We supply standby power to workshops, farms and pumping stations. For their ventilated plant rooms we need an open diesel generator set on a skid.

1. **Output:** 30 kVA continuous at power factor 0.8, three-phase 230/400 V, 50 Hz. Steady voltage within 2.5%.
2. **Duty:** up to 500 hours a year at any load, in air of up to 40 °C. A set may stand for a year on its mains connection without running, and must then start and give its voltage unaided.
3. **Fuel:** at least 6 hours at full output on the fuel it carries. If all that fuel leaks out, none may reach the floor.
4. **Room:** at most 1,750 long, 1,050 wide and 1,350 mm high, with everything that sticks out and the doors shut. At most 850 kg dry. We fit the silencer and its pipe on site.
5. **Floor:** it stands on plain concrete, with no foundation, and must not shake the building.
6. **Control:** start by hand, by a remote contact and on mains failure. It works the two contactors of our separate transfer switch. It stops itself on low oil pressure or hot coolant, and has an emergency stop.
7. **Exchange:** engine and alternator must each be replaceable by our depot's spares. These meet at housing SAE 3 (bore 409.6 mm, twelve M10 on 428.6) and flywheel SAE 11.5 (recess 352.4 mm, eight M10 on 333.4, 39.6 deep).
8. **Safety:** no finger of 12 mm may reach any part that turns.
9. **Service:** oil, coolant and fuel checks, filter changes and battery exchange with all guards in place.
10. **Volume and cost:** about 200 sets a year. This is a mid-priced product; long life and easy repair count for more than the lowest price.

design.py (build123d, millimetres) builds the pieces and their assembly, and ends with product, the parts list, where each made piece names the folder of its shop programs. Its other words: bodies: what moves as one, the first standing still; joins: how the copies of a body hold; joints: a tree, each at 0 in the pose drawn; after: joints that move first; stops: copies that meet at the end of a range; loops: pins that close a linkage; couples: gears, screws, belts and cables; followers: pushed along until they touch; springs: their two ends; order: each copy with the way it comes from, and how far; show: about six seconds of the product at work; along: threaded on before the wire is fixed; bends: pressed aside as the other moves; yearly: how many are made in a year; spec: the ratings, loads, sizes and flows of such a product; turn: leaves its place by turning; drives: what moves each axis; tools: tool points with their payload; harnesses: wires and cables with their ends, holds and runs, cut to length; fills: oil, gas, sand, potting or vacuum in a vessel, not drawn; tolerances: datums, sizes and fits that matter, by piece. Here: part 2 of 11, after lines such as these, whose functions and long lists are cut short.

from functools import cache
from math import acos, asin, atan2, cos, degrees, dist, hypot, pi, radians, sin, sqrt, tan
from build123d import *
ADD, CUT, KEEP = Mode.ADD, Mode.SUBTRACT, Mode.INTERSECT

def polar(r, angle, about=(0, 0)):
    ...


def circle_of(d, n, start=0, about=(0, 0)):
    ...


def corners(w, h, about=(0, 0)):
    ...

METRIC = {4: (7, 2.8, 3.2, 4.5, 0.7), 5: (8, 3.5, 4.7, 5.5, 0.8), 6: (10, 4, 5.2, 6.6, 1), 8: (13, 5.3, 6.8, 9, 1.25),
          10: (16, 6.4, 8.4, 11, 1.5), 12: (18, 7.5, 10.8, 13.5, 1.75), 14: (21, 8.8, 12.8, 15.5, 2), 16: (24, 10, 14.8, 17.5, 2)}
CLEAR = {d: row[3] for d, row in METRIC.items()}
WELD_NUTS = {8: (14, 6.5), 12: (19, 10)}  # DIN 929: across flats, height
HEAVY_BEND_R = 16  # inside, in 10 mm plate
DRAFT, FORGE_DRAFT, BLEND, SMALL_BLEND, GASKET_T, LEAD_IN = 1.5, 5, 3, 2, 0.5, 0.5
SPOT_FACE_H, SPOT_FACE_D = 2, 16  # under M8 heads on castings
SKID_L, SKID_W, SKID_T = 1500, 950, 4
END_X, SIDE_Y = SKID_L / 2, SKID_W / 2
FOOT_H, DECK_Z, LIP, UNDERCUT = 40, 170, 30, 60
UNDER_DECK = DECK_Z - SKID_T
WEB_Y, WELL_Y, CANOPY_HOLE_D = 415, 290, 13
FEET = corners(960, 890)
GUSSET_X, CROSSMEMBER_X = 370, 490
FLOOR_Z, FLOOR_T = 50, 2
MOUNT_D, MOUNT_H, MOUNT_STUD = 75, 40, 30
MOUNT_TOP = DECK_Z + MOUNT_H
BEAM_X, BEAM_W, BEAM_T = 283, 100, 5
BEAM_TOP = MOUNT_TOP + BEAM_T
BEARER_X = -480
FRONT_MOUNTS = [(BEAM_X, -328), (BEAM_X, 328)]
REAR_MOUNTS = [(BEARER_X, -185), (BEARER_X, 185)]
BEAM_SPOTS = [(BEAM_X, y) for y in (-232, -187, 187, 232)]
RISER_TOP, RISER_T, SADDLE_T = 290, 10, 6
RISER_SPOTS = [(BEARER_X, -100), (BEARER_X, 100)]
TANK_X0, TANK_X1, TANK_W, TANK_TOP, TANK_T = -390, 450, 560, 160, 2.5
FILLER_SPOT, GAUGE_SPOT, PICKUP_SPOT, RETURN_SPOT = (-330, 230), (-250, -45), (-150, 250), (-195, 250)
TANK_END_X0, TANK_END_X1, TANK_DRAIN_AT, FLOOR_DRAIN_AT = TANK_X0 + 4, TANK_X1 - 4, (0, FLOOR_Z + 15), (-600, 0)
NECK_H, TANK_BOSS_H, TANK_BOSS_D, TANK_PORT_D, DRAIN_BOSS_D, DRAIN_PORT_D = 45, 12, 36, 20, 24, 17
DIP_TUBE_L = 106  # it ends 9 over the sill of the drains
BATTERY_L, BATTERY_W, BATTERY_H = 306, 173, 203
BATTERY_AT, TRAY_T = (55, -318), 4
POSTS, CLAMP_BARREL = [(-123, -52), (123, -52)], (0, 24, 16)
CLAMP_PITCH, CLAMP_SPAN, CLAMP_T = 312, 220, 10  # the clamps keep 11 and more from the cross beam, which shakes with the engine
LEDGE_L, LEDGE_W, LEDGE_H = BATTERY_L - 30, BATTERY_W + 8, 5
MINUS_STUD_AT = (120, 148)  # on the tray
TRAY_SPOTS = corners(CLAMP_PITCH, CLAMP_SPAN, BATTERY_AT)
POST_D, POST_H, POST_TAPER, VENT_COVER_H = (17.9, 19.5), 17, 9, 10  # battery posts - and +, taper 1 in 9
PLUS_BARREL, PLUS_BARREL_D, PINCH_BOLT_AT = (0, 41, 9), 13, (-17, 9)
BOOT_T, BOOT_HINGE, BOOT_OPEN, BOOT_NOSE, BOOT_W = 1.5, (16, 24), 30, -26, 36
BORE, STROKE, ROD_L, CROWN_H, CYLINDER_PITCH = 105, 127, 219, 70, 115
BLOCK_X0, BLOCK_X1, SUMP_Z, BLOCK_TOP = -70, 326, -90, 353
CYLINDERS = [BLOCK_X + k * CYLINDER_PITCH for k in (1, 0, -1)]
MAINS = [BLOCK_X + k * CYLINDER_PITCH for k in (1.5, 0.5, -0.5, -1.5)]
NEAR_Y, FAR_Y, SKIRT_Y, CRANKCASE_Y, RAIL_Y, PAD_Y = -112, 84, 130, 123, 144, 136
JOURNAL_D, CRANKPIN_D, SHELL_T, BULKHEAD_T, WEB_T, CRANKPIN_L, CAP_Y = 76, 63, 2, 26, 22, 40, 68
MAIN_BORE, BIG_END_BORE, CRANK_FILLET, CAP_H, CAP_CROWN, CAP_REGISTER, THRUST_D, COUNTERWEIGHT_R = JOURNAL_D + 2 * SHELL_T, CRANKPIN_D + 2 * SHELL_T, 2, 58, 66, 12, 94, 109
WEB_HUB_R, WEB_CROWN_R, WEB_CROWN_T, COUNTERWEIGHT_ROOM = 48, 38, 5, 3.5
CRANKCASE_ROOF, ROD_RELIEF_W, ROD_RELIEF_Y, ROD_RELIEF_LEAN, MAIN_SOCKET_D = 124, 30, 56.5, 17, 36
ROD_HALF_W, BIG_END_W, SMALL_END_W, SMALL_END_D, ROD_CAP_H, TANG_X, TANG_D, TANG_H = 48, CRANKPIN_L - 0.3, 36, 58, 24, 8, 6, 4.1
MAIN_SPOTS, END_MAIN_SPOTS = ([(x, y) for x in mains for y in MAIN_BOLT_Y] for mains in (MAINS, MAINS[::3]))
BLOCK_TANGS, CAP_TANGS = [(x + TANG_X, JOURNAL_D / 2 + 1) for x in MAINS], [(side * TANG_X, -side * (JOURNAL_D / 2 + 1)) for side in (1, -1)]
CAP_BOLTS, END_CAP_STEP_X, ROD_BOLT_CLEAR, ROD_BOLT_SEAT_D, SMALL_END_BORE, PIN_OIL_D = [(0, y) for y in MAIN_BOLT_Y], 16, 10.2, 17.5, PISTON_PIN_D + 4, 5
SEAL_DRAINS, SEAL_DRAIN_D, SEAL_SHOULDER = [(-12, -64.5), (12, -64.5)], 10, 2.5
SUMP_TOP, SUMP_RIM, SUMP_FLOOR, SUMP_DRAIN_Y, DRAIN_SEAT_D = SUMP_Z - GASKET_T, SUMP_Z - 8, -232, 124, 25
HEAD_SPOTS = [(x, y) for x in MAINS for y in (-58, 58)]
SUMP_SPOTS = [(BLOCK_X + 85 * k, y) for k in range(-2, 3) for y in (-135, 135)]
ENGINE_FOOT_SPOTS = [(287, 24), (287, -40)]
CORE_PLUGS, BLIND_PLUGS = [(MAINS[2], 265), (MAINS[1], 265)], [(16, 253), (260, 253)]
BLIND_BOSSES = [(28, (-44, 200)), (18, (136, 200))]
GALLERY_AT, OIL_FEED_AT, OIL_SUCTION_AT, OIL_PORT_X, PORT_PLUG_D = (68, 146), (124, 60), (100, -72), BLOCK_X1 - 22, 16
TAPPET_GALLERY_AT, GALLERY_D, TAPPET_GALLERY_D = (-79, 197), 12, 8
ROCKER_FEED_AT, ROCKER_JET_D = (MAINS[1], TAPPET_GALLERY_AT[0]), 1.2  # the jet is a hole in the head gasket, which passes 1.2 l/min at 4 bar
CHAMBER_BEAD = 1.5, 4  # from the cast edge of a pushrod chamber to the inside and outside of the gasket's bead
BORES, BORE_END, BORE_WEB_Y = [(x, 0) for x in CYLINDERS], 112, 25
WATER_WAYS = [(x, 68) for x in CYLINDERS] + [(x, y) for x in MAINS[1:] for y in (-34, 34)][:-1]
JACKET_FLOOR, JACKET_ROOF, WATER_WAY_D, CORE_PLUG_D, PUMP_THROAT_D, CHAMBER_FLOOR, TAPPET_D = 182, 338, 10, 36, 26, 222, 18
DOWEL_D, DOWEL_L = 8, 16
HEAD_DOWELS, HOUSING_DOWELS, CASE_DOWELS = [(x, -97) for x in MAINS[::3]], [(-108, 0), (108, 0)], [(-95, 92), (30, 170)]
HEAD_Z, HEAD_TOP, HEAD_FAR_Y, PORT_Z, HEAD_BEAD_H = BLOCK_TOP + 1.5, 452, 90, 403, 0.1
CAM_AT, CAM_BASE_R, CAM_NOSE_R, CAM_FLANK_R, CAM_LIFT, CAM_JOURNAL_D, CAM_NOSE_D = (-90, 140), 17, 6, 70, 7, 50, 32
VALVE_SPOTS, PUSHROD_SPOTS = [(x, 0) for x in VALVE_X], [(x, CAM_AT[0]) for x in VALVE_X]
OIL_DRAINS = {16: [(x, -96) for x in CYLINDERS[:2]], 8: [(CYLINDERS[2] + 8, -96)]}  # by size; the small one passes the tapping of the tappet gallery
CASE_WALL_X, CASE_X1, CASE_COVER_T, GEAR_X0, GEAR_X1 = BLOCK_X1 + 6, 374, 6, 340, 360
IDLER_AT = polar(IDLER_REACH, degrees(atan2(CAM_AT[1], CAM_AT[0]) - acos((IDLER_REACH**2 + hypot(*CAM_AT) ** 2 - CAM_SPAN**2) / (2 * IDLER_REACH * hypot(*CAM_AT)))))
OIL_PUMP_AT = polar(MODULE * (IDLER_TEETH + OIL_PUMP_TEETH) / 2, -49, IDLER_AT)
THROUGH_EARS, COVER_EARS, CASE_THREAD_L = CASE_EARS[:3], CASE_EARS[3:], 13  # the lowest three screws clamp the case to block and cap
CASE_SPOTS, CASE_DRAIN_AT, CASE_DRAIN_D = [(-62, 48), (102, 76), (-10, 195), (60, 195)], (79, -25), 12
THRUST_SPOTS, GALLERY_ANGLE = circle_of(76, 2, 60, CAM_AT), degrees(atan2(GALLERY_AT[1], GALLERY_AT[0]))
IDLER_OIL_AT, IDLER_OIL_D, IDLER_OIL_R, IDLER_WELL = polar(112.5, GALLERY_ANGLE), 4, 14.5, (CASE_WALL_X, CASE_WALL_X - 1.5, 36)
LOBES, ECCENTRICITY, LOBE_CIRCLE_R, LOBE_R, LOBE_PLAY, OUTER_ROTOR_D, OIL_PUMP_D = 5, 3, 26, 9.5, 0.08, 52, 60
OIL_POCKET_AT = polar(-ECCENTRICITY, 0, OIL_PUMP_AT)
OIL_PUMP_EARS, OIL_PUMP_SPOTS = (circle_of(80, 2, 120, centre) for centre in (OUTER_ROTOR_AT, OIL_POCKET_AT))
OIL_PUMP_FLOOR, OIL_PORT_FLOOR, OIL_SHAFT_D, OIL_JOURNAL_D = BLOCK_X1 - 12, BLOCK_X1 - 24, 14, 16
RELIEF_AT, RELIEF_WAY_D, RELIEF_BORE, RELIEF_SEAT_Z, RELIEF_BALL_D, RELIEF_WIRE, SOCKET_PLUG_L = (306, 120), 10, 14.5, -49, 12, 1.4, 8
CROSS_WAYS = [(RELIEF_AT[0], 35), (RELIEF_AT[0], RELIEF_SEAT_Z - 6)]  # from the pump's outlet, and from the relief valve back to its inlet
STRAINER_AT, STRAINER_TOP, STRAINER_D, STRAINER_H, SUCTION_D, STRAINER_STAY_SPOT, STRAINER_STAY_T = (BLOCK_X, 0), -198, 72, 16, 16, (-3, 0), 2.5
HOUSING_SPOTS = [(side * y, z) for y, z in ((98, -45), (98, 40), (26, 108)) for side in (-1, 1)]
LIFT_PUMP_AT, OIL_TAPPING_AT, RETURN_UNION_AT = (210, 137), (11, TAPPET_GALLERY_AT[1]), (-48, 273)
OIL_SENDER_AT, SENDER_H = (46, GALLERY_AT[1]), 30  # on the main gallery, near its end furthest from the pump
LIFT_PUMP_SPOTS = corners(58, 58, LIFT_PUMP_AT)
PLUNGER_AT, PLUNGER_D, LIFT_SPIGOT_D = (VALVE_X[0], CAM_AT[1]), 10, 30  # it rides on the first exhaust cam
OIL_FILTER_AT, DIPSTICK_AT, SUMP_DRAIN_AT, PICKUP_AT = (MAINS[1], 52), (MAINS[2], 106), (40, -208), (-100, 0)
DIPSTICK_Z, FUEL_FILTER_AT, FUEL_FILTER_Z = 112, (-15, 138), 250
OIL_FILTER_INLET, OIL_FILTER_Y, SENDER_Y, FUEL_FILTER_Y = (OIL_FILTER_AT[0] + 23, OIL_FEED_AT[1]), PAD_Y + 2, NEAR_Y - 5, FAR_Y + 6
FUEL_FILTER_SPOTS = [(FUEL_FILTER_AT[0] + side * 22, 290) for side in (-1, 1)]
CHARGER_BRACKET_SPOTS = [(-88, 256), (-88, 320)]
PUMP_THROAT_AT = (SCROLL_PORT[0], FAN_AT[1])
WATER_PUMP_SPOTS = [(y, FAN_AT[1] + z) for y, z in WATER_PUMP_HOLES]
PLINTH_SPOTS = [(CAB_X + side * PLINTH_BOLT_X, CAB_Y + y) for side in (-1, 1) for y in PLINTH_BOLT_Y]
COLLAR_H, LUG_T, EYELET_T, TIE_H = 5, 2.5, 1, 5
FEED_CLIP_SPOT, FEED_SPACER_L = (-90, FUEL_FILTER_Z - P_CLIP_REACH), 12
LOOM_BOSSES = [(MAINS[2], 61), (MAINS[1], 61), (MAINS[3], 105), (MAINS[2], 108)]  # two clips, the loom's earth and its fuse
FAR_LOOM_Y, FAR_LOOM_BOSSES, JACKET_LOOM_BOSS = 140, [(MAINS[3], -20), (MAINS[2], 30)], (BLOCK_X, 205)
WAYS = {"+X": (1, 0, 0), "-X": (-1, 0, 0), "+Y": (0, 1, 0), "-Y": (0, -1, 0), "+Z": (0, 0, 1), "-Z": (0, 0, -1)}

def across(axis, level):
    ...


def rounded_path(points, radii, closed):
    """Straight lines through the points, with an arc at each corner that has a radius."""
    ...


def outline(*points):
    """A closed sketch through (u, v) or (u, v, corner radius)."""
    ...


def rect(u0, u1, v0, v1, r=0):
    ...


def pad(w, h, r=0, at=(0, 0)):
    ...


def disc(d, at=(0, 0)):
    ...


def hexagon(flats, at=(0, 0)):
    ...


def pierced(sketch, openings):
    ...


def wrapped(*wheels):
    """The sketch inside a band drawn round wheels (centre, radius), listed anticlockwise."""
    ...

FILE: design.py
def folded(t, *line, radius=None):
    """The section of a sheet that lies to the left of the line; its inside bend radius is t unless given."""
    points, r = [Vector(*p) for p in line], radius or t
    ways = [(b - a).normalized() for a, b in zip(points, points[1:])]
    face, back = [], []
    for p, a, b in zip(points, ways[:1] + ways, ways + ways[-1:]):
        q, turn = p + Vector(-a.Y - b.Y, a.X + b.X) * (t / (1 + a.dot(b))), a.cross(b).Z
        radii = (0, 0) if abs(turn) < 1e-9 else (r + t, r) if turn > 0 else (r, r + t)
        face.append((p.X, p.Y, radii[0]))
        back.append((q.X, q.Y, radii[1]))
    return outline(*face, *back[::-1])


def prism(axis, start, end, *sketches, mode=ADD):
    extrude([across(axis, min(start, end)) * sketch for sketch in sketches], abs(end - start), dir=WAYS["+" + axis], mode=mode)


def drafted(axis, start, end, *sketches, angle=DRAFT, mode=ADD):
    """Prisms that narrow from start to end, so that they leave the sand."""
    face = across(axis, start)
    forward = face.z_dir.dot(Vector(WAYS["+" + axis])) * (end - start) > 0
    for sketch in sketches:
        solid = Solid.extrude_taper(sketch if sketch.normal_at().Z > 0 else -sketch, (0, 0, abs(end - start)), angle)
        add(face * (solid if forward == (solid.center().Z > 0) else solid.mirror(Plane.XY)), mode=mode)


def edges_at(part, axis, level):
    """The edges that lie in one plane across the axis."""
    k = "XYZ".index(axis)
    return ShapeList(edge for edge in part.edges() if all(abs(tuple(edge @ share)[k] - level) < 0.01 for share in (0, 0.3, 0.6, 1)))


def inside_corners(part):
    """The edges at which two faces meet in a hollow."""
    sides = {}
    for face in part.faces():
        for edge in face.edges():
            sides.setdefault(edge, []).append((face.normal_at(edge @ 0.5), edge % 0.5))
    return ShapeList(edge for edge, ((normal, along), *others) in sides.items() if others and normal.cross(along).dot(others[0][0]) > 0.2)


def blend(builder, r=BLEND, where=lambda middle: True):
    """The founder's fillets."""
    fillet(inside_corners(builder.part).filter_by(lambda edge: where(edge @ 0.5)), r)


def block(x0, x1, y0, y1, z0, z1, mode=ADD):
    prism("Z", z0, z1, rect(x0, x1, y0, y1), mode=mode)


def bosses(axis, start, end, d, spots=((0, 0),)):
    prism(axis, start, end, *[disc(d, spot) for spot in spots])


def holes(axis, start, end, d, spots=((0, 0),)):
    prism(axis, start, end, *[disc(d, spot) for spot in spots], mode=CUT)


def blind_thread(d, depth, pitch=None):
    """The room of a thread below z = 0; its tap drill runs two pitches further."""
    pitch, down = pitch or METRIC[d][4], Plane((0, 0, 0), z_dir=WAYS["-Z"])
    return Solid.make_cylinder(d / 2, depth, down) + Solid.make_cylinder(round(d - pitch + 0.01, 1) / 2, depth + 2 * pitch, down)


def tapped(axis, start, end, d, spots=((0, 0),), pitch=None):
    add([place * blind_thread(d, abs(end - start), pitch) for place in seats("+-"[end > start] + axis, start, spots)], mode=CUT)


def turned(axis, *profile, at=(0, 0), mode=ADD):
    """A revolve of (place along the axis, radius) or (place, radius, corner radius)."""
    origin, way = across(axis, 0).from_local_coords(at), Vector(WAYS["+" + axis])
    revolve(Plane(origin, x_dir=way, z_dir=way.cross(across(axis, 0).x_dir)) * outline(*profile), Axis(origin, way), mode=mode)


def piped(points, d, bend, bore=0, mode=ADD):
    path = rounded_path(points, [0, *[bend] * (len(points) - 2), 0], False)
    section = pierced(disc(d), [disc(bore)]) if bore else disc(d)
    sweep(Plane(points[0], z_dir=Vector(points[1]) - Vector(points[0])) * section, path, mode=mode)


def peg(d, start, end):
    way = Vector(end) - Vector(start)
    return Solid.make_cylinder(d / 2, way.length, Plane(start, z_dir=way))


def drill_point(d, start, end):
    return Solid.make_cone(d / 2, 0, d / 2 / tan(radians(59)), Plane(end, z_dir=Vector(end) - Vector(start)))


def drillings(d, *lines):
    """Slanted holes, each from one point to another."""
    add([peg(d, *ends) for ends in lines], mode=CUT)


def seats(way, level, spots=((0, 0),), on=Location()):
    """Places on a face that looks along way, each with its z out of the face."""
    face = across(way[1], level)
    return [on * Plane(face.from_local_coords(spot), x_dir=face.x_dir, z_dir=WAYS[way]).location for spot in spots]


def gasket(axis, level, sketch, *rows):
    """Fibre jointing from the level up; each row is a hole size and its places."""
    with BuildPart() as sheet:
        prism(axis, level, level + GASKET_T, sketch)
        for d, spots in rows:
            holes(axis, level, level + GASKET_T, d, spots)
    return sheet.part


def seat(way, level, spot=(0, 0), on=Location()):
    return seats(way, level, [spot], on)[0]


# Standard parts


@cache
def make_bolt(d, length):
    flats, head = METRIC[d][:2]
    with BuildPart() as bolt:
        prism("Z", 0, head, hexagon(flats))
        turned("Z", (0, 0), (0, flats), (head - flats / 3, flats), (head, flats / 2 - 0.1), (head, 0), mode=KEEP)
        bosses("Z", -length, 0, d)
    return bolt.part


@cache
def make_cap_screw(d, length):
    with BuildPart() as screw:
        bosses("Z", 0, d, METRIC[d][0])
        bosses("Z", -length, 0, d)
        prism("Z", d / 2, d, hexagon(0.8 * d), mode=CUT)
    return screw.part


@cache
def make_pan_screw(d, length):
    head_d, head = {3: (5.6, 2.4), 4: (8, 3.1), 5: (9.5, 3.7), 6: (12, 4.6)}[d]
    with BuildPart() as screw:
        turned("Z", (-length, 0), (-length, d / 2), (0, d / 2), (0, head_d / 2), (head, head_d / 2, head / 2), (head, 0))
        prism("Z", head / 2, head, pad(d, d / 5), pad(d / 5, d), mode=CUT)
    return screw.part


@cache
def make_nut(d, height=None):
    with BuildPart() as nut:
        prism("Z", 0, height or METRIC[d][2], pierced(hexagon(METRIC[d][0]), [disc(d)]))
    return nut.part


@cache
def make_lock_nut(d):
    """With a nylon insert in its crown."""
    flats, _, height, *_ = METRIC[d]
    with BuildPart() as nut:
        add(make_nut(d))
        turned("Z", (height, d / 2), (height, 0.47 * flats), (height + 0.3 * d, 0.4 * flats), (height + 0.3 * d, d / 2))
    return nut.part


@cache
def make_weld_nut(d=8):
    flats, height = WELD_NUTS[d]
    with BuildPart() as nut:
        prism("Z", 0, height, pierced(hexagon(flats), [disc(d)]))
    return nut.part


@cache
def make_ring(bore, d, length):
    """A washer, bush, lip seal, bearing ring or coil spring."""
    with BuildPart() as ring:
        prism("Z", 0, length, pierced(disc(d), [disc(bore)]))
    return ring.part


@cache
def make_o_ring(bore, cord):
    with BuildPart() as ring:
        Torus((bore + cord) / 2, cord / 2)
    return ring.part


@cache
def make_weld_stud(d, length):
    """Its flange is masked from the paint, and carries the lugs."""
    tip = 0.6 * METRIC[d][4]
    with BuildPart() as stud:
        turned("Z", (0, 0), (0, d), (LUG_T, d), (LUG_T, d / 2), (length - tip, d / 2), (length, d / 2 - tip), (length, 0))
    return stud.part


@cache
def make_clinch_stud(d, length):
    with BuildPart() as stud:
        bosses("Z", 0, length, d)
        chamfer(stud.edges().group_by(Axis.Z)[-1], d / 10)
    return stud.part


@cache
def make_shaft_circlip():
    """DIN 471, 18 x 1.2."""
    inner, lug, back, lug_w, gap, eye = 8.5, 3.9, 2.4, 4, 3.6, 2
    eye_x, hanging = (gap + lug_w) / 2, (Align.CENTER, Align.MAX)
    with BuildPart() as ring:
        with BuildSketch() as flat:
            with Locations((0, 0.2 * back)):
                Circle(inner + 0.8 * back)
            with Locations((-eye_x, -0.6 * inner), (eye_x, -0.6 * inner)):
                Rectangle(lug_w, inner + lug, align=hanging)
            Circle(inner + lug, mode=KEEP)
            Circle(inner, mode=CUT)
            Rectangle(gap, inner + 2 * lug, align=hanging, mode=CUT)
            fillet(flat.vertices(), 0.15 * back)
            with Locations(*[(side * eye_x, -sqrt((inner + lug - eye) ** 2 - eye_x**2)) for side in (-1, 1)]):
                Circle(eye / 2, mode=CUT)
        extrude(amount=1.2)
    return ring.part


@cache
def make_bore_circlip():
    """DIN 472, 40 x 1.75."""
    outer, lug, back, gap, eye = 21.25, 5.8, 3.9, 7, 2.5
    reach, eye_x = outer - lug + eye, gap / 2 + eye
    with BuildPart() as ring:
        with BuildSketch() as flat:
            Circle(outer + back)
            with Locations((0, -0.2 * back)):
                Circle(outer - 0.8 * back, mode=CUT)
            with Locations(Rot(0, 0, degrees(asin(eye_x / reach))) * Pos(-gap / 4, -outer)):
                Rectangle(2 * eye + gap / 2, 2 * lug)
            mirror(about=Plane.YZ)
            Circle(outer, mode=KEEP)
            Rectangle(gap, 2 * outer, align=(Align.CENTER, Align.MAX), mode=CUT)
            fillet(flat.vertices(), 0.2 * back)
            with Locations(*[(side * eye_x, -sqrt(reach**2 - eye_x**2)) for side in (-1, 1)]):
                Circle(eye / 2, mode=CUT)
        extrude(amount=1.75)
    return ring.part


@cache
def make_screw_plug(d):
    with BuildPart() as plug:
        bosses("Z", -10, 0, d)
        bosses("Z", 0, 3, d + 7)
        prism("Z", 3, 9, hexagon(d))
    return plug.part


@cache
def make_socket_plug(d):
    with BuildPart() as plug:
        bosses("Z", -SOCKET_PLUG_L, 0, d)
        prism("Z", -SOCKET_PLUG_L / 2, 0, hexagon(d / 2), mode=CUT)
    return plug.part


@cache
def make_dowel(d=DOWEL_D, length=DOWEL_L):
    with BuildPart() as dowel:
        bosses("Z", 0, length, d)
        chamfer(dowel.edges().filter_by(GeomType.CIRCLE), d / 10)
    return dowel.part


@cache
def make_hose_clip(d):
    with BuildPart() as clip:
        bosses("Z", -6, 6, d + 1.6)
        bosses("X", -10, 10, 9, [(d / 2 + 4, 0)])
        prism("X", 10, 15, hexagon(7, (d / 2 + 4, 0)))
        holes("Z", -6, 6, d)
    return clip.part


# Skid


def skid_side_view():
    """The room between the undercut end plates."""
    top, foot = END_X - SKID_T, END_X - UNDERCUT - 4.7
    half = [(foot, FOOT_H), (foot, FOOT_H + 10), (foot + 6, FOOT_H + 10), (top, DECK_Z - LIP + 1.2, 6), (top, DECK_Z)]
    return outline(*half, *[(-p[0], *p[1:]) for p in half[::-1]])


@cache
def make_side_rail():
    with BuildPart() as rail:
        prism("X", -END_X, END_X, folded(SKID_T, (-SIDE_Y, FOOT_H), (SKID_T - WEB_Y, FOOT_H), (SKID_T - WEB_Y, UNDER_DECK)))
        prism("Y", -SIDE_Y, 0, skid_side_view(), mode=KEEP)
        holes("Z", FOOT_H, FOOT_H + SKID_T, CLEAR[12], FEET[:2])
        holes("Z", FOOT_H, FOOT_H + SKID_T, 11, [(x + side * 85, y) for x, y in FEET[:2] for side in (-1, 1)])
    return rail.part


def make_deck(side):
    """side: -1 under the cabinet, 1 opposite."""
    y0, y1 = sorted((side * SIDE_Y, side * WELL_Y))
    with BuildPart() as deck:
        prism("X", -END_X, END_X, folded(SKID_T, (y1, DECK_Z - LIP), (y1, DECK_Z), (y0, DECK_Z), (y0, DECK_Z - LIP)))
        prism("Y", y0, y1, skid_side_view(), mode=KEEP)
        holes("Z", UNDER_DECK, DECK_Z, 24, [(-694, side * 437), (694, side * 437), (462, side * 321)])  # lashing and cable holes
        holes("Z", UNDER_DECK, DECK_Z, CANOPY_HOLE_D, [(x, side * 460) for x in (-724, -653, -303, 454, 524, 724)])
        holes("Z", UNDER_DECK, DECK_Z, 9, [(595, side * 403)])
        holes("Z", UNDER_DECK, DECK_Z, CLEAR[12], [FRONT_MOUNTS[side > 0]])
        if side < 0:
            holes("Z", UNDER_DECK, DECK_Z, CLEAR[8], PLINTH_SPOTS + TRAY_SPOTS[:2])
    return deck.part


@cache
def make_end_plate():
    with BuildPart() as plate:
        prism("Y", -SIDE_Y, SIDE_Y, folded(SKID_T, (END_X - UNDERCUT, FOOT_H), (END_X, DECK_Z - LIP), (END_X, DECK_Z)))
        block(END_X - SKID_T, END_X, -WELL_Y - 4, WELL_Y + 4, DECK_Z - 11, DECK_Z, CUT)
        prism("Y", -WELL_Y, WELL_Y, folded(SKID_T, (END_X, DECK_Z - 11), (END_X, DECK_Z), (END_X - 26, DECK_Z)))
    return plate.part


@cache
def make_gusset():
    low, edge = FOOT_H + SKID_T, SKID_T - SIDE_Y
    with BuildPart() as gusset:
        prism("X", -SKID_T / 2, SKID_T / 2, outline((edge, low), (-WEB_Y - 6, low), (-WEB_Y, low + 6), (-WEB_Y, UNDER_DECK), (edge + 6, UNDER_DECK), (edge, UNDER_DECK - 6)))
    return gusset.part


@cache
def make_deck_stay():
    """It carries the deck's inner edge beside a mount."""
    web, lip = SKID_T - WEB_Y, -WELL_Y - SKID_T
    with BuildPart() as stay:
        prism("X", -SKID_T / 2, SKID_T / 2, outline((web, FLOOR_Z), (web + 30, FLOOR_Z), (lip, DECK_Z - LIP), (lip, UNDER_DECK - 6), (lip - 6, UNDER_DECK), (web, UNDER_DECK)))
    return stay.part


def make_drip_floor():
    with BuildPart() as floor:
        prism("Z", FLOOR_Z - FLOOR_T, FLOOR_Z, pad(SKID_L - 2 * UNDERCUT, 2 * (WEB_Y - SKID_T)))
        holes("Z", FLOOR_Z - FLOOR_T, FLOOR_Z, TANK_PORT_D, [FLOOR_DRAIN_AT])
    return floor.part


def make_crossmember():
    with BuildPart() as member:
        block(CROSSMEMBER_X, CROSSMEMBER_X + SKID_T, SKID_T - WEB_Y, WEB_Y - SKID_T, FLOOR_Z, DECK_Z - LIP)
        prism("Y", -WELL_Y, WELL_Y, folded(SKID_T, (CROSSMEMBER_X + 24, DECK_Z), (CROSSMEMBER_X, DECK_Z), (CROSSMEMBER_X, FLOOR_Z)))
        prism("X", CROSSMEMBER_X, CROSSMEMBER_X + SKID_T, pad(60, 30, 10, (0, FLOOR_Z)), mode=CUT)  # lets drips pass
    return member.part


def channel(x, top, depth, t):
    return folded(t, (x + BEAM_W / 2, top - depth), (x + BEAM_W / 2, top), (x - BEAM_W / 2, top), (x - BEAM_W / 2, top - depth))


def make_bearer():
    with BuildPart() as bearer:
        prism("Y", -WELL_Y, WELL_Y, channel(BEARER_X, DECK_Z, 45, SKID_T))
        holes("Z", UNDER_DECK, DECK_Z, CLEAR[12], REAR_MOUNTS)
    return bearer.part


def make_cross_beam():
    with BuildPart() as beam:
        prism("Y", -358, 358, channel(BEAM_X, BEAM_TOP, 35, BEAM_T))
        holes("Z", MOUNT_TOP, BEAM_TOP, CLEAR[12], FRONT_MOUNTS + BEAM_SPOTS)
    return beam.part


def make_alternator_riser():
    crown = RISER_TOP - RISER_T
    with BuildPart() as riser:
        prism("X", BEARER_X - 45, BEARER_X + 45, folded(RISER_T, (-222, MOUNT_TOP), (-128, MOUNT_TOP), (-128, crown), (128, crown), (128, MOUNT_TOP), (222, MOUNT_TOP), radius=HEAVY_BEND_R))
        holes("Z", MOUNT_TOP, RISER_TOP, CLEAR[12], REAR_MOUNTS + RISER_SPOTS)
    return riser.part


@cache
def make_foot():
    with BuildPart() as foot:
        turned("Z", (0, 0), (0, 55, 2), (9, 55, 2), (11, 52), (FOOT_H, 47, 14), (FOOT_H, 6), (FOOT_H + 26, 6), (FOOT_H + 26, 0))
    return foot.part


@cache
def make_mount():
    r = MOUNT_D / 2
    with BuildPart() as mount:
        turned("Z", (0, 0), (0, r), (4, r), (MOUNT_H / 2, r - 4, 30), (MOUNT_H - 4, r), (MOUNT_H, r), (MOUNT_H, 0))
        bosses("Z", -MOUNT_STUD, MOUNT_H + MOUNT_STUD, 12)
    return mount.part


# Fuel tank


def tank_inside():
    half, low, top = TANK_W / 2 - TANK_T, FLOOR_Z + TANK_T, TANK_TOP - TANK_T
    return outline((-half, low, TANK_T), (half, low, TANK_T), (half, top), (-half, top))


def make_tank_shell():
    half, top = TANK_W / 2, TANK_TOP - TANK_T
    with BuildPart() as shell:
        prism("X", TANK_X0, TANK_X1, folded(TANK_T, (-half, top), (-half, FLOOR_Z), (half, FLOOR_Z), (half, top)))
    return shell.part


@cache
def make_tank_end():
    with BuildPart() as end:
        prism("X", 0, TANK_T, tank_inside())
        holes("X", 0, TANK_T, DRAIN_PORT_D, [TANK_DRAIN_AT])
    return end.part


def make_tank_baffle():
    with BuildPart() as baffle:
        prism("X", 0, TANK_T, tank_inside())
        holes("X", 0, TANK_T, 50, [(y, z) for y in (-180, 0, 180) for z in (FLOOR_Z, TANK_TOP)])
    return baffle.part


def make_tank_lid():
    with BuildPart() as lid:
        block(TANK_X0, TANK_X1, -TANK_W / 2, TANK_W / 2, TANK_TOP - TANK_T, TANK_TOP)
        holes("Z", TANK_TOP - TANK_T, TANK_TOP, 52, [FILLER_SPOT])
        holes("Z", TANK_TOP - TANK_T, TANK_TOP, TANK_PORT_D, [GAUGE_SPOT, PICKUP_SPOT, RETURN_SPOT])
    return lid.part


def make_filler_neck():
    with BuildPart() as neck:
        turned("Z", (0, 26), (0, 28.5), (NECK_H - 16, 28.5), (NECK_H - 15, 30), (NECK_H, 30), (NECK_H, 26))  # M60 x 2 at the top
    return neck.part


def make_filler_cap():
    with BuildPart() as cap:
        turned("Z", (-14, 30), (-14, 37), (10, 37, 4), (10, 0), (0, 0), (0, 30))
        holes("Z", -14, 10, 10, circle_of(80, 12))
    return cap.part


@cache
def make_tank_boss(d=TANK_BOSS_D):
    with BuildPart() as boss:
        bosses("Z", 0, TANK_BOSS_H, d)
        holes("Z", 0, TANK_BOSS_H, 16)  # M16 x 1.5
    return boss.part


@cache
def make_dip_tube():
    with BuildPart() as tube:
        bosses("Z", -DIP_TUBE_L, 32, 8)
        bosses("Z", -10, 0, 16)
        prism("Z", 0, 8, hexagon(22))
        holes("Z", -DIP_TUBE_L, 32, 6)
    return tube.part


def make_fuel_gauge():
    with BuildPart() as gauge:
        turned("Z", (-112, 0), (-112, 6), (-10, 6), (-10, 8), (0, 8), (0, 30), (8, 30), (8, 26), (30, 26), (30, 30), (38, 30, 3), (38, 24), (36, 24), (36, 0))
    return gauge.part


# Battery


def make_battery_tray():
    with BuildPart() as tray:
        prism("Z", 0, TRAY_T, pad(CLAMP_PITCH + 22, CLAMP_SPAN + 36, 8), pad(40, 60, 8, (MINUS_STUD_AT[0], MINUS_STUD_AT[1] - 14)))
        holes("Z", 0, TRAY_T, CLEAR[8], corners(CLAMP_PITCH, CLAMP_SPAN))
    return tray.part


def ledge_room():
    edge = -LEDGE_W / 2 - 0.2
    return rect(-LEDGE_L / 2 - 0.2, LEDGE_L / 2 + 0.2, edge, edge + 11, 4)


@cache
def battery_clamp_blank():
    with BuildPart() as blank:
        block(-CLAMP_PITCH / 2 - 11, CLAMP_PITCH / 2 + 11, -CLAMP_SPAN / 2 - 16, 2.5 - BATTERY_W / 2, 0, CLAMP_T)
        holes("Z", 0, CLAMP_T, CLEAR[8], corners(CLAMP_PITCH, CLAMP_SPAN)[:2])
    return blank.part


@cache
def make_battery_clamp():
    with BuildPart() as clamp:
        add(battery_clamp_blank())
        prism("Z", 0, LEDGE_H, ledge_room(), mode=CUT)
    return clamp.part


def make_battery():
    with BuildPart() as battery:
        prism("Z", BATTERY_H - 24, BATTERY_H, pad(BATTERY_L, BATTERY_W, 7))
        fillet(battery.edges().group_by(Axis.Z)[-1], 4)
        prism("Z", 0, BATTERY_H - 24, pad(BATTERY_L - 8, BATTERY_W - 6, 5))
        prism("Z", 0, LEDGE_H, pad(LEDGE_L, LEDGE_W, 4))  # hold-down ledges
        prism("Y", 4 - BATTERY_W / 2, -22, outline((-68, BATTERY_H), (68, BATTERY_H), (60, BATTERY_H + 18, 3), (-60, BATTERY_H + 18, 3)))
        prism("Z", BATTERY_H, BATTERY_H + VENT_COVER_H, rect(-140, 140, -22, 62, 6))
        prism("Z", BATTERY_H + 8, BATTERY_H + 18, rect(-50, 50, -70, -32, 5), mode=CUT)  # grip
        for spot, d in zip(POSTS, POST_D):
            turned("Z", (BATTERY_H, 0), (BATTERY_H, d / 2), (BATTERY_H + POST_H, (d - POST_H / POST_TAPER) / 2), (BATTERY_H + POST_H, 0), at=spot)
    return battery.part


def make_post_clamp(d):
    """An insulated post clamp with its crimp barrel along +y."""
    with BuildPart() as clamp:
        turned("Z", (1, 0), (1, 13), (24, 12, 4), (24, 0))
        bosses("Y", 0, CLAMP_BARREL[1], 14, [CLAMP_BARREL[::2]])
        turned("Z", (0, 0), (0, d / 2), (18, d / 2 - 1), (18, 0), mode=CUT)
    return clamp.part


def post_room(d):
    return (0, 0), (0, d / 2), (POST_H, (d - POST_H / POST_TAPER) / 2), (POST_H, 0)


def make_plus_clamp():
    """A slit brass ring with its pinch bolt and nut; the lead is crimped in the barrel, along +y."""
    (_, end, level), low, high = PLUS_BARREL, 2, 16
    with BuildPart() as clamp:
        prism("Z", low, high, disc(28), rect(-9, 9, -23, 0, 3), rect(-8, 8, 0, 22, 3))
        blend(clamp)
        fillet(edges_at(clamp, "Z", low) + edges_at(clamp, "Z", high), 1)
        bosses("Y", 20, end, PLUS_BARREL_D, [(0, level)])
        turned("Z", *post_room(POST_D[1]), mode=CUT)
        block(-1.5, 1.5, BOOT_NOSE, 0, low, high, CUT)
        bosses("X", -9, 15.5, 6, [PINCH_BOLT_AT])
        for face, height in ((-9, -METRIC[6][1]), (9, METRIC[6][2])):
            prism("X", face, face + height, hexagon(METRIC[6][0], PINCH_BOLT_AT))
    return clamp.part


@cache
def make_clamp_cover():
    """A soft sleeve on the clamp's barrel, with a hood that is folded back on a web."""
    (y, top), (_, end, level), t, half = BOOT_HINGE, PLUS_BARREL, BOOT_T, BOOT_W / 2
    with BuildPart() as hood:
        prism("Z", 1, top, outline((-half, BOOT_NOSE, 4), (half, BOOT_NOSE, 4), (half, y - 1), (-half, y - 1)))
        fillet([edge for edge in edges_at(hood, "Z", top) if edge.center().Y < y - 2], t)
        prism("Z", 1, top - t, rect(t - half, half - t, BOOT_NOSE + t, end, 4 - t), mode=CUT)
    with BuildPart() as cover:
        prism("Y", y + 1, end, rect(-15, 15, 1, top, 3))
        fillet(edges_at(cover, "Y", end), t)
        prism("Y", y, end - t, rect(t - 15, 15 - t, 1 + t / 2, top - t, t), mode=CUT)
        block(-11, 11, y, end - 8, 0, level, CUT)
        holes("Y", end - t, end, PLUS_BARREL_D, [(0, level)])
        add(hood.part.rotate(Axis((0, y, top - t / 2), WAYS["-X"]), BOOT_OPEN))
        prism("X", -10, 10, wrapped(((y + 2, top - t / 2), t / 3), (polar(2, 180 - BOOT_OPEN, (y, top - t / 2)), t / 3)))
    return cover.part


def make_post_cap():
    """It guards the plus post until the set is put to work."""
    top = POST_H + 2
    with BuildPart() as cap:
        turned("Z", (0, 0), (0, 13), (2, 13), (2, 11.5), (top, 10.5, 2), (top, 0))
        turned("Z", *post_room(POST_D[1] + 0.2), mode=CUT)
    return cap.part


def resting(shape, place, level):
    """The place, moved up or down until the shape's lowest point is at the level."""
    return Pos(0, 0, level - (place * shape).bounding_box().min.Z) * place


def swing(start, end):
    """The point, axis and angle of the turn, and the rise after it, that take a piece from one place to another."""
    pairs = list(zip(*[(plane.x_dir, plane.y_dir, plane.z_dir) for plane in (Plane(start), Plane(end))]))
    axis, angle = sum((a.cross(b) for a, b in pairs), Vector()).normalized(), acos((sum(a.dot(b) for a, b in pairs) - 1) / 2)
    rise = (end.position - start.position).dot(axis) / axis.Z
    chord = end.position - start.position - Vector(0, 0, rise)
    return list(start.position + (chord + axis.cross(chord) / tan(angle / 2)) / 2), list(axis), degrees(angle), rise


# Engine: fixed parts


def block_section():
    flank = [(RAIL_Y, SUMP_Z), (RAIL_Y, -74, 2), (SKIRT_Y, -71, 4)]
    return outline(*flank, (SKIRT_Y, 50, 25), (FAR_Y, 125, 20), (FAR_Y, 328, 5), (HEAD_FAR_Y, 334, 5), (HEAD_FAR_Y, BLOCK_TOP), (NEAR_Y, BLOCK_TOP),
                   (NEAR_Y, 184, 8), (-SKIRT_Y, 163, 15), *[(-y, *rest) for y, *rest in flank[::-1]])


@cache
def block_skin():
    """The outside of the block, which parts on the plane of the bores."""
    foot_pad = rect(262, BLOCK_X1 - 2, -65, 44, 6)
    with BuildPart() as skin:
        prism("X", BLOCK_X0, BLOCK_X1, block_section())
        drafted("Y", NEAR_Y, 2.5 - PAD_Y, rect(-50, 310, 127, 137, 4), *[rect(x - 5, x + 5, 20, 132, 4) for x in MAINS[1:3]])  # ribs
        drafted("Y", NEAR_Y, -PAD_Y, foot_pad, pad(78, 76, 6, LIFT_PUMP_AT), *[disc(18, spot) for spot in LOOM_BOSSES])
        drafted("Y", NEAR_Y, SENDER_Y, *[disc(48, spot) for spot in BLIND_PLUGS], angle=8)
        drafted("Y", NEAR_Y + 1, SENDER_Y, disc(26, OIL_TAPPING_AT), disc(26, RETURN_UNION_AT), *[disc(*boss) for boss in BLIND_BOSSES], angle=8)
        drafted("Y", SENDER_Y, NEAR_Y + 1, *[disc(38, spot) for spot in BLIND_PLUGS], angle=8, mode=CUT)
        drafted("Y", NEAR_Y, NEAR_Y + 20, rect(-58, -28, 302, 336, 8), *[rect(x - 19, x + 19, low, high, 8) for x in MAINS[1:3] for low, high in ((196, 240), (274, 340))], angle=5, mode=CUT)
        fillet(edges_at(skin, "Y", NEAR_Y + 20), BLEND)
        drafted("Y", FAR_Y, PAD_Y, foot_pad)
        drafted("Y", FAR_Y, PAD_Y - 0.5, rect(OIL_FILTER_AT[0], BLOCK_X1 + 20, OIL_FEED_AT[1] - 14, OIL_FEED_AT[1] + 14))
        block(BLOCK_X1, BLOCK_X1 + 20, 0, RAIL_Y, 0, BLOCK_TOP, CUT)
        drafted("Y", FAR_Y, OIL_FILTER_Y, disc(88, OIL_FILTER_AT))
        drafted("Y", FAR_Y, DIPSTICK_AT[1] + 11, rect(DIPSTICK_AT[0] - 12, DIPSTICK_AT[0] + 12, 50, DIPSTICK_Z, BLEND))
        drafted("Y", FAR_Y, FUEL_FILTER_Y, *[disc(24, spot) for spot in (*FUEL_FILTER_SPOTS, JACKET_LOOM_BOSS, OIL_SENDER_AT)], angle=8)
        drafted("Y", FAR_Y, FAR_LOOM_Y, *[disc(20, spot) for spot in FAR_LOOM_BOSSES])
        blend(skin, SMALL_BLEND)
    return skin.part


@cache
def crankcase():
    """The room between the bulkheads, with the camshaft's tunnel and two notches for the rod's swing in the foot of each bore."""
    low, high = -CAP_REGISTER - 20, CRANKCASE_ROOF + 30
    bay = outline((-CRANKCASE_Y, low), (CRANKCASE_Y, low), (CRANKCASE_Y, 41, 20), (76, CRANKCASE_ROOF, 10), (-62, CRANKCASE_ROOF, 4), (-62, 172, 6), (-110, 172, 4), (-CRANKCASE_Y, 158, 10))
    narrow = ROD_RELIEF_Y - (high - CRANKCASE_ROOF) * tan(radians(ROD_RELIEF_LEAN))
    relief = outline((-ROD_RELIEF_Y, CRANKCASE_ROOF), (ROD_RELIEF_Y, CRANKCASE_ROOF), (narrow, high), (-narrow, high))
    with BuildPart() as room:
        block(MAINS[3] + BULKHEAD_T / 2, MAINS[0] - BULKHEAD_T / 2, -CRANKCASE_Y, CRANKCASE_Y, SUMP_Z, -CAP_REGISTER)
        for front, rear in zip(MAINS, MAINS[1:]):
            prism("X", rear + BULKHEAD_T / 2, front - BULKHEAD_T / 2, bay)
        for side in (-1, 1):
            holes("Y", side * 110, side * CRANKCASE_Y, 28, ENGINE_FOOT_SPOTS)
        bosses("X", CYLINDERS[0], MAINS[0] - BULKHEAD_T / 2 - 1, 2 * (COUNTERWEIGHT_R + COUNTERWEIGHT_ROOM))
        for x in CYLINDERS:
            prism("X", x - ROD_RELIEF_W / 2, x + ROD_RELIEF_W / 2, relief)
    return room.part


def bolt_columns(r):
    """Round the head bolts, each tied to its side wall."""
    return [wrapped(((x, y), r), ((x, 1.5 * y), r)) for x, y in HEAD_SPOTS]


@cache
def block_jacket():
    with BuildPart() as water:
        prism("Z", JACKET_FLOOR, JACKET_ROOF, rect(BLOCK_X0 + 12, BLOCK_X1 - 19, -69, FAR_Y - 7, 14))
        holes("Z", JACKET_FLOOR, JACKET_ROOF, BORE + 14, BORES)
        prism("Z", JACKET_FLOOR, JACKET_ROOF, *[pad(20, 2 * BORE_WEB_Y, 0, (x, 0)) for x in MAINS[1:3]], mode=CUT)
        fillet([edge for edge in water.edges().filter_by(Axis.Z) if abs(abs(edge.center().Y) - BORE_WEB_Y) < 0.01], SMALL_BLEND + 0.5)
        fillet(water.faces().filter_by(Axis.Z).edges(), SMALL_BLEND)
        prism("Z", 310, JACKET_ROOF, *bolt_columns(15), mode=CUT)
        holes("Y", 70, FAR_Y, 20, [*FUEL_FILTER_SPOTS, JACKET_LOOM_BOSS])
        bosses("X", BLOCK_X1 - 22, BLOCK_X1, PUMP_THROAT_D, [PUMP_THROAT_AT])
    return water.part

def pushrod_chambers(beyond=0):
    return [pad(68 + 2 * beyond, 30 + 2 * beyond, 12 + beyond, (x, CAM_AT[0])) for x in CYLINDERS]


def block_oil_ways():
    """Size, mouth and end of each drilling: strainer, pump, relief valve, idler, filter, gallery, main and cam bearings, tappets, their tapping, sender, rockers."""
    return [(14.5, (OIL_PORT_X, OIL_SUCTION_AT[0], SUMP_Z), (OIL_PORT_X, OIL_SUCTION_AT[0], OIL_PUMP_AT[1] - 16)),
            *[(9, (x, PAD_Y, z), (x, OIL_SUCTION_AT[0] + 3, z)) for x, z in CROSS_WAYS],
            (RELIEF_WAY_D, (*RELIEF_AT, RELIEF_SEAT_Z), (*RELIEF_AT, OIL_FEED_AT[1] + 3)),
            (IDLER_OIL_D, (BLOCK_X1, *IDLER_OIL_AT), (MAINS[0], *IDLER_OIL_AT)),
            (GALLERY_D, (BLOCK_X1, *OIL_FEED_AT), (OIL_FILTER_INLET[0] - 6, *OIL_FEED_AT)),
            (10, (OIL_FILTER_INLET[0], OIL_FILTER_Y, OIL_FILTER_INLET[1]), (OIL_FILTER_INLET[0], *OIL_FEED_AT)),
            (10, (OIL_FILTER_AT[0], OIL_FILTER_Y, OIL_FILTER_AT[1]), (OIL_FILTER_AT[0], 20, OIL_FILTER_AT[1])),
            (GALLERY_D, (BLOCK_X1, *GALLERY_AT), (BLOCK_X0, *GALLERY_AT)),
            *[(d, (x, *polar(JOURNAL_D / 2, degrees(atan2(to[1], to[0])))), (x, *to)) for d, to in ((8, GALLERY_AT), (5, CAM_AT)) for x in MAINS],
            (TAPPET_GALLERY_D, (BLOCK_X1, *TAPPET_GALLERY_AT), (BLOCK_X0, *TAPPET_GALLERY_AT)),
            (5, (OIL_TAPPING_AT[0], SENDER_Y, OIL_TAPPING_AT[1]), (OIL_TAPPING_AT[0], *TAPPET_GALLERY_AT)),
            (5, (OIL_SENDER_AT[0], FUEL_FILTER_Y, OIL_SENDER_AT[1]), (OIL_SENDER_AT[0], *GALLERY_AT)),
            (6, (*ROCKER_FEED_AT, BLOCK_TOP), (*ROCKER_FEED_AT, CAM_AT[1]))]


def block_holes():
    """Side, mouth, end, size and places: water ways, oil drains, dipstick, the strainer's pipe and the plug under the pump."""
    inner = MAINS[0] - BULKHEAD_T / 2
    return [("+Z", BLOCK_TOP, JACKET_ROOF - 2, WATER_WAY_D, WATER_WAYS), *[("+Z", CHAMBER_FLOOR, CAM_AT[1], d, spots) for d, spots in OIL_DRAINS.items()],
            ("+X", BLOCK_X1, inner, CASE_DRAIN_D, [CASE_DRAIN_AT]),
            ("+Z", DIPSTICK_Z, -CAP_REGISTER, 10, [DIPSTICK_AT]), ("+X", BLOCK_X1, inner, SUCTION_D + 0.1, [OIL_SUCTION_AT]), ("-Z", SUMP_Z, SUMP_Z + 6, PORT_PLUG_D, [(OIL_PORT_X, OIL_SUCTION_AT[0])])]


def block_threads():
    """Side, face, depth, size, places and fine pitch: first the oil plugs and fittings, then the screws."""
    return [("+X", BLOCK_X1, 11, 14, [GALLERY_AT, OIL_FEED_AT], 1.5), ("-X", BLOCK_X0, 11, 14, [GALLERY_AT], 1.5),
            ("+X", BLOCK_X1, 10, 10, [TAPPET_GALLERY_AT], 1), ("-X", BLOCK_X0, 10, 10, [TAPPET_GALLERY_AT], 1), ("+X", BLOCK_X1, 11, 22, [OIL_SUCTION_AT], 1.5),
            ("-Y", SENDER_Y, 11.5, 12, [RETURN_UNION_AT], 1.5), ("-Y", SENDER_Y, 12.5, 16, [OIL_TAPPING_AT], 1.5),
            ("+Y", FUEL_FILTER_Y, 11.5, 12, [OIL_SENDER_AT], 1.5), ("+Y", OIL_FILTER_Y, 15, 20, [OIL_FILTER_AT], 1.5),
            ("+Y", PAD_Y, 9, 10, CROSS_WAYS, 1), ("-Z", SUMP_Z, 11, 16, [RELIEF_AT], 1.5),
            ("+Z", BLOCK_TOP, 28, 14, HEAD_SPOTS, None), ("-Z", 0, 28, 14, MAIN_SPOTS, None), ("-X", BLOCK_X0, 22, 12, HOUSING_SPOTS, None),
            ("+X", BLOCK_X1, 13, 8, CASE_SPOTS + WATER_PUMP_SPOTS + CHARGER_BRACKET_SPOTS, None), ("+X", BLOCK_X1, 15, 12, [IDLER_AT], None), ("+X", BLOCK_X1, 11, 6, THRUST_SPOTS + OIL_PUMP_SPOTS, None),
            ("+X", BLOCK_X1, CASE_THREAD_L, 6, THROUGH_EARS[2:], None),
            ("-Y", -PAD_Y, 17, 12, ENGINE_FOOT_SPOTS, None), ("+Y", PAD_Y, 17, 12, ENGINE_FOOT_SPOTS, None),
            ("-Y", -PAD_Y, 14, 6, LIFT_PUMP_SPOTS + LOOM_BOSSES, None), ("+Y", FUEL_FILTER_Y, 11, 8, FUEL_FILTER_SPOTS, None),
            ("+Y", FAR_LOOM_Y, 11, 6, FAR_LOOM_BOSSES, None), ("-X", BLOCK_X0, 12, 8, [FEED_CLIP_SPOT], None), ("+Y", FUEL_FILTER_Y, 11, 6, [JACKET_LOOM_BOSS], None)]


def oil_pump_ports():
    """The corners of the inlet below the shaft and of the outlet above it."""
    port = (12.5, 45), (21.5, 45), (24, 90), (26, 140), (12.5, 140), (13.5, 90)
    return [[(*polar(r, side * angle, OIL_PUMP_AT), 3) for r, angle in port] for side in (-1, 1)]


def make_cylinder_block():
    with BuildPart() as casting:
        add(block_skin())
        add([crankcase(), block_jacket()], mode=CUT)
        prism("Z", CHAMBER_FLOOR, BLOCK_TOP, *pushrod_chambers(), mode=CUT)
        # bores
        holes("Z", BORE_END, BLOCK_TOP, BORE, BORES)
        prism("X", BLOCK_X0, BLOCK_X1, disc(MAIN_BORE), rect(-CAP_Y, CAP_Y, SUMP_Z, 0), disc(CAM_JOURNAL_D, CAM_AT), mode=CUT)
        holes("Z", 0, TANG_H, TANG_D, BLOCK_TANGS)
        holes("Z", SUMP_Z, -CAP_H, MAIN_SOCKET_D, END_MAIN_SPOTS)  # room for the socket
        holes("Z", CAM_AT[1], CHAMBER_FLOOR, TAPPET_D, PUSHROD_SPOTS)
        holes("Y", 70, FAR_Y, CORE_PLUG_D, CORE_PLUGS)
        holes("Y", -PAD_Y, NEAR_Y, LIFT_SPIGOT_D, [PLUNGER_AT])
        # oil pump and relief valve
        holes("X", OIL_PUMP_FLOOR, BLOCK_X1, OIL_PUMP_D, [OIL_POCKET_AT])
        prism("X", OIL_PORT_FLOOR, OIL_PUMP_FLOOR, disc(OIL_SHAFT_D, OIL_PUMP_AT), *[outline(*port) for port in oil_pump_ports()], mode=CUT)
        holes("Z", SUMP_Z, RELIEF_SEAT_Z, RELIEF_BORE, [RELIEF_AT])
        # water and oil
        add([peg(d, *(across(side[1], level).from_local_coords(spot) for level in ends)) for side, *ends, d, spots in block_holes() for spot in spots], mode=CUT)
        add([peg(*way) for way in block_oil_ways()], mode=CUT)
        add([drill_point(*way) for way in block_oil_ways()[:2]], mode=CUT)  # these break into the pump's ports
        # dowels and threads
        holes("Z", BLOCK_TOP - DOWEL_L / 2 - 1, BLOCK_TOP, DOWEL_D, HEAD_DOWELS)
        holes("X", BLOCK_X0, BLOCK_X0 + DOWEL_L / 2 + 1, DOWEL_D, HOUSING_DOWELS)
        holes("X", CASE_WALL_X - DOWEL_L - 1, BLOCK_X1, DOWEL_D, CASE_DOWELS)
        holes("Z", SUMP_Z, -66, 8, SUMP_SPOTS)
        add([place * blind_thread(d, depth, pitch) for side, face, depth, d, spots, pitch in block_threads() for place in seats(side, face, spots)], mode=CUT)
    return casting.part


def cap_section():
    half = [(CAP_Y, 0), (CAP_Y, -CAP_H, 4), (34, -CAP_H, 10), (24, -CAP_CROWN, 10)]
    return outline(*half, *[(-y, *rest) for y, *rest in half[::-1]])


@cache
def make_main_cap(end=None):
    """The front and the rear cap close the crankcase, with sealant on their sides; the rear one drains the room before the crank's seal."""
    face = BLOCK_X1 - MAINS[0]
    with BuildPart() as cap:
        if end:
            block(-BULKHEAD_T / 2, face, -CAP_Y, CAP_Y, SUMP_Z, 0)
            block(-BULKHEAD_T / 2, END_CAP_STEP_X, -CAP_Y, CAP_Y, SUMP_Z, -CAP_H, CUT)
        else:
            prism("X", -BULKHEAD_T / 2, BULKHEAD_T / 2, cap_section())
            tapped("Z", -CAP_CROWN, 15 - CAP_CROWN, 6, [STRAINER_STAY_SPOT])
        if end == "front":
            tapped("X", face, face - CASE_THREAD_L, 6, THROUGH_EARS[:2])
        if end == "rear":
            holes("X", END_CAP_STEP_X, face, SEAL_DRAIN_D, SEAL_DRAINS)
        holes("X", -BULKHEAD_T, BULKHEAD_T, MAIN_BORE)
        holes("Z", -CAP_H, 0, CLEAR[14], CAP_BOLTS)
        holes("Z", -TANG_H, 0, TANG_D, CAP_TANGS)
    return cap.part


@cache
def make_bearing_shell(d, width, flanged=False):
    with BuildPart() as shell:
        bosses("X", -width / 2, width / 2, d + 2 * SHELL_T)
        for side in (-1, 1) if flanged else ():
            bosses("X", side * BULKHEAD_T / 2, side * width / 2, THRUST_D)
            holes("X", side * BULKHEAD_T / 2, side * width / 2, d + SHELL_T + 1)  # clears the crank's fillet
        bosses("Z", 0, TANG_H - 0.1, TANG_D - 0.1, [(TANG_X, d / 2 + 1)])
        holes("X", -width, width, d)
        block(-width, width, -d, d, -d, 0, CUT)
        if d == JOURNAL_D:
            holes("X", -1.5, 1.5, d + 2)
            drillings(5, *[((0, 0, 0), (0, *to)) for to in (GALLERY_AT, CAM_AT)])
    return shell.part


@cache
def make_core_plug(d):
    r, t = d / 2 + 0.08, d / 30
    with BuildPart() as plug:
        turned("Z", (-6, 0), (-6, r, 1.25 * t), (0, r), (0, r - t), (t - 6, r - t), (t - 6, 0))
    return plug.part


def sump_pan(wall, top):
    """The pan's outside, or the room inside its wall."""
    floor, half = SUMP_FLOOR + wall, 121 - wall
    with BuildPart() as pan:
        prism("Y", -half, half, outline((BLOCK_X0 + 5 + wall, top), (BLOCK_X0 + 14 + wall, floor), (240 - wall / 2, floor), (304 - wall / 2, top)))
        prism("X", BLOCK_X0, BLOCK_X1, outline((-half, top), (4 - half, floor), (half - 4, floor), (half, top)), mode=KEEP)
        fillet([edge for edge in pan.edges() if edge.center().Z < top - 1], 20 - wall)
    return pan.part


def sump_flange():
    return rect(BLOCK_X0 + 1, BLOCK_X1, -RAIL_Y, RAIL_Y, 8)


@cache
def sump_casting():
    x, z = SUMP_DRAIN_AT
    with BuildPart() as ribs:
        prism("Y", -RAIL_Y, RAIL_Y, *[outline((rib - 5, SUMP_RIM), (rib - 2.5, -200), (rib + 2.5, -200), (rib + 5, SUMP_RIM)) for rib in (0, 85, 160, 235)])
        prism("X", BLOCK_X0, BLOCK_X1, outline((-138, SUMP_RIM), (-115, -200), (115, -200), (138, SUMP_RIM)), mode=KEEP)
    with BuildPart() as sump:
        add(sump_pan(0, SUMP_RIM))
        drafted("Z", SUMP_TOP, SUMP_RIM - SPOT_FACE_H, sump_flange())
        fillet(sump.faces().filter_by(Axis.Z).sort_by(Axis.Z)[1].inner_wires()[0].edges(), BLEND)
        add(ribs.part)
        prism("Y", 100, SUMP_DRAIN_Y + 2, (wrapped(((x, z), 15), ((x, SUMP_RIM), 18)) & rect(x - 20, x + 20, SUMP_FLOOR, SUMP_RIM)).face())
        add(sump_pan(6, SUMP_TOP + 5), mode=CUT)
        blend(sump, SMALL_BLEND)
    return sump.part


def make_sump():
    with BuildPart() as sump:
        add(sump_casting())
        holes("Y", 100, SUMP_DRAIN_Y, 16, [SUMP_DRAIN_AT])  # M16 x 1.5
        holes("Y", SUMP_DRAIN_Y, RAIL_Y, DRAIN_SEAT_D, [SUMP_DRAIN_AT])
        holes("Z", SUMP_RIM, SUMP_Z, CLEAR[8], SUMP_SPOTS)
        holes("Z", SUMP_RIM, SUMP_RIM - 2 * SPOT_FACE_H, SPOT_FACE_D, SUMP_SPOTS)
    return sump.part


def make_sump_gasket():
    return gasket("Z", SUMP_TOP, pierced(sump_flange(), [rect(BLOCK_X0 + 11, 299, -115, 115, 14)]), (CLEAR[8], SUMP_SPOTS))


def make_head_gasket():
    """The head bears on the stoppers round the bores and on the beads round each way and pushrod chamber."""
    rows = (BORE + 1, 3, BORES), (WATER_WAY_D, 1.5, WATER_WAYS), (CLEAR[14], 1.5, HEAD_SPOTS), (ROCKER_JET_D, 5, [ROCKER_FEED_AT])
    with BuildPart() as plate:
        block(BLOCK_X0, BLOCK_X1, NEAR_Y, HEAD_FAR_Y, BLOCK_TOP + HEAD_BEAD_H, HEAD_Z - HEAD_BEAD_H)
        for d, bead, spots in rows:
            bosses("Z", BLOCK_TOP, HEAD_Z, d + 2 * bead, spots)
            holes("Z", BLOCK_TOP, HEAD_Z, d, spots)
        prism("Z", BLOCK_TOP, HEAD_Z, *pushrod_chambers(CHAMBER_BEAD[1]))
        prism("Z", BLOCK_TOP, HEAD_Z, *pushrod_chambers(CHAMBER_BEAD[0]), mode=CUT)
        holes("Z", BLOCK_TOP, HEAD_Z, DOWEL_D + 0.5, HEAD_DOWELS)
    return plate.part
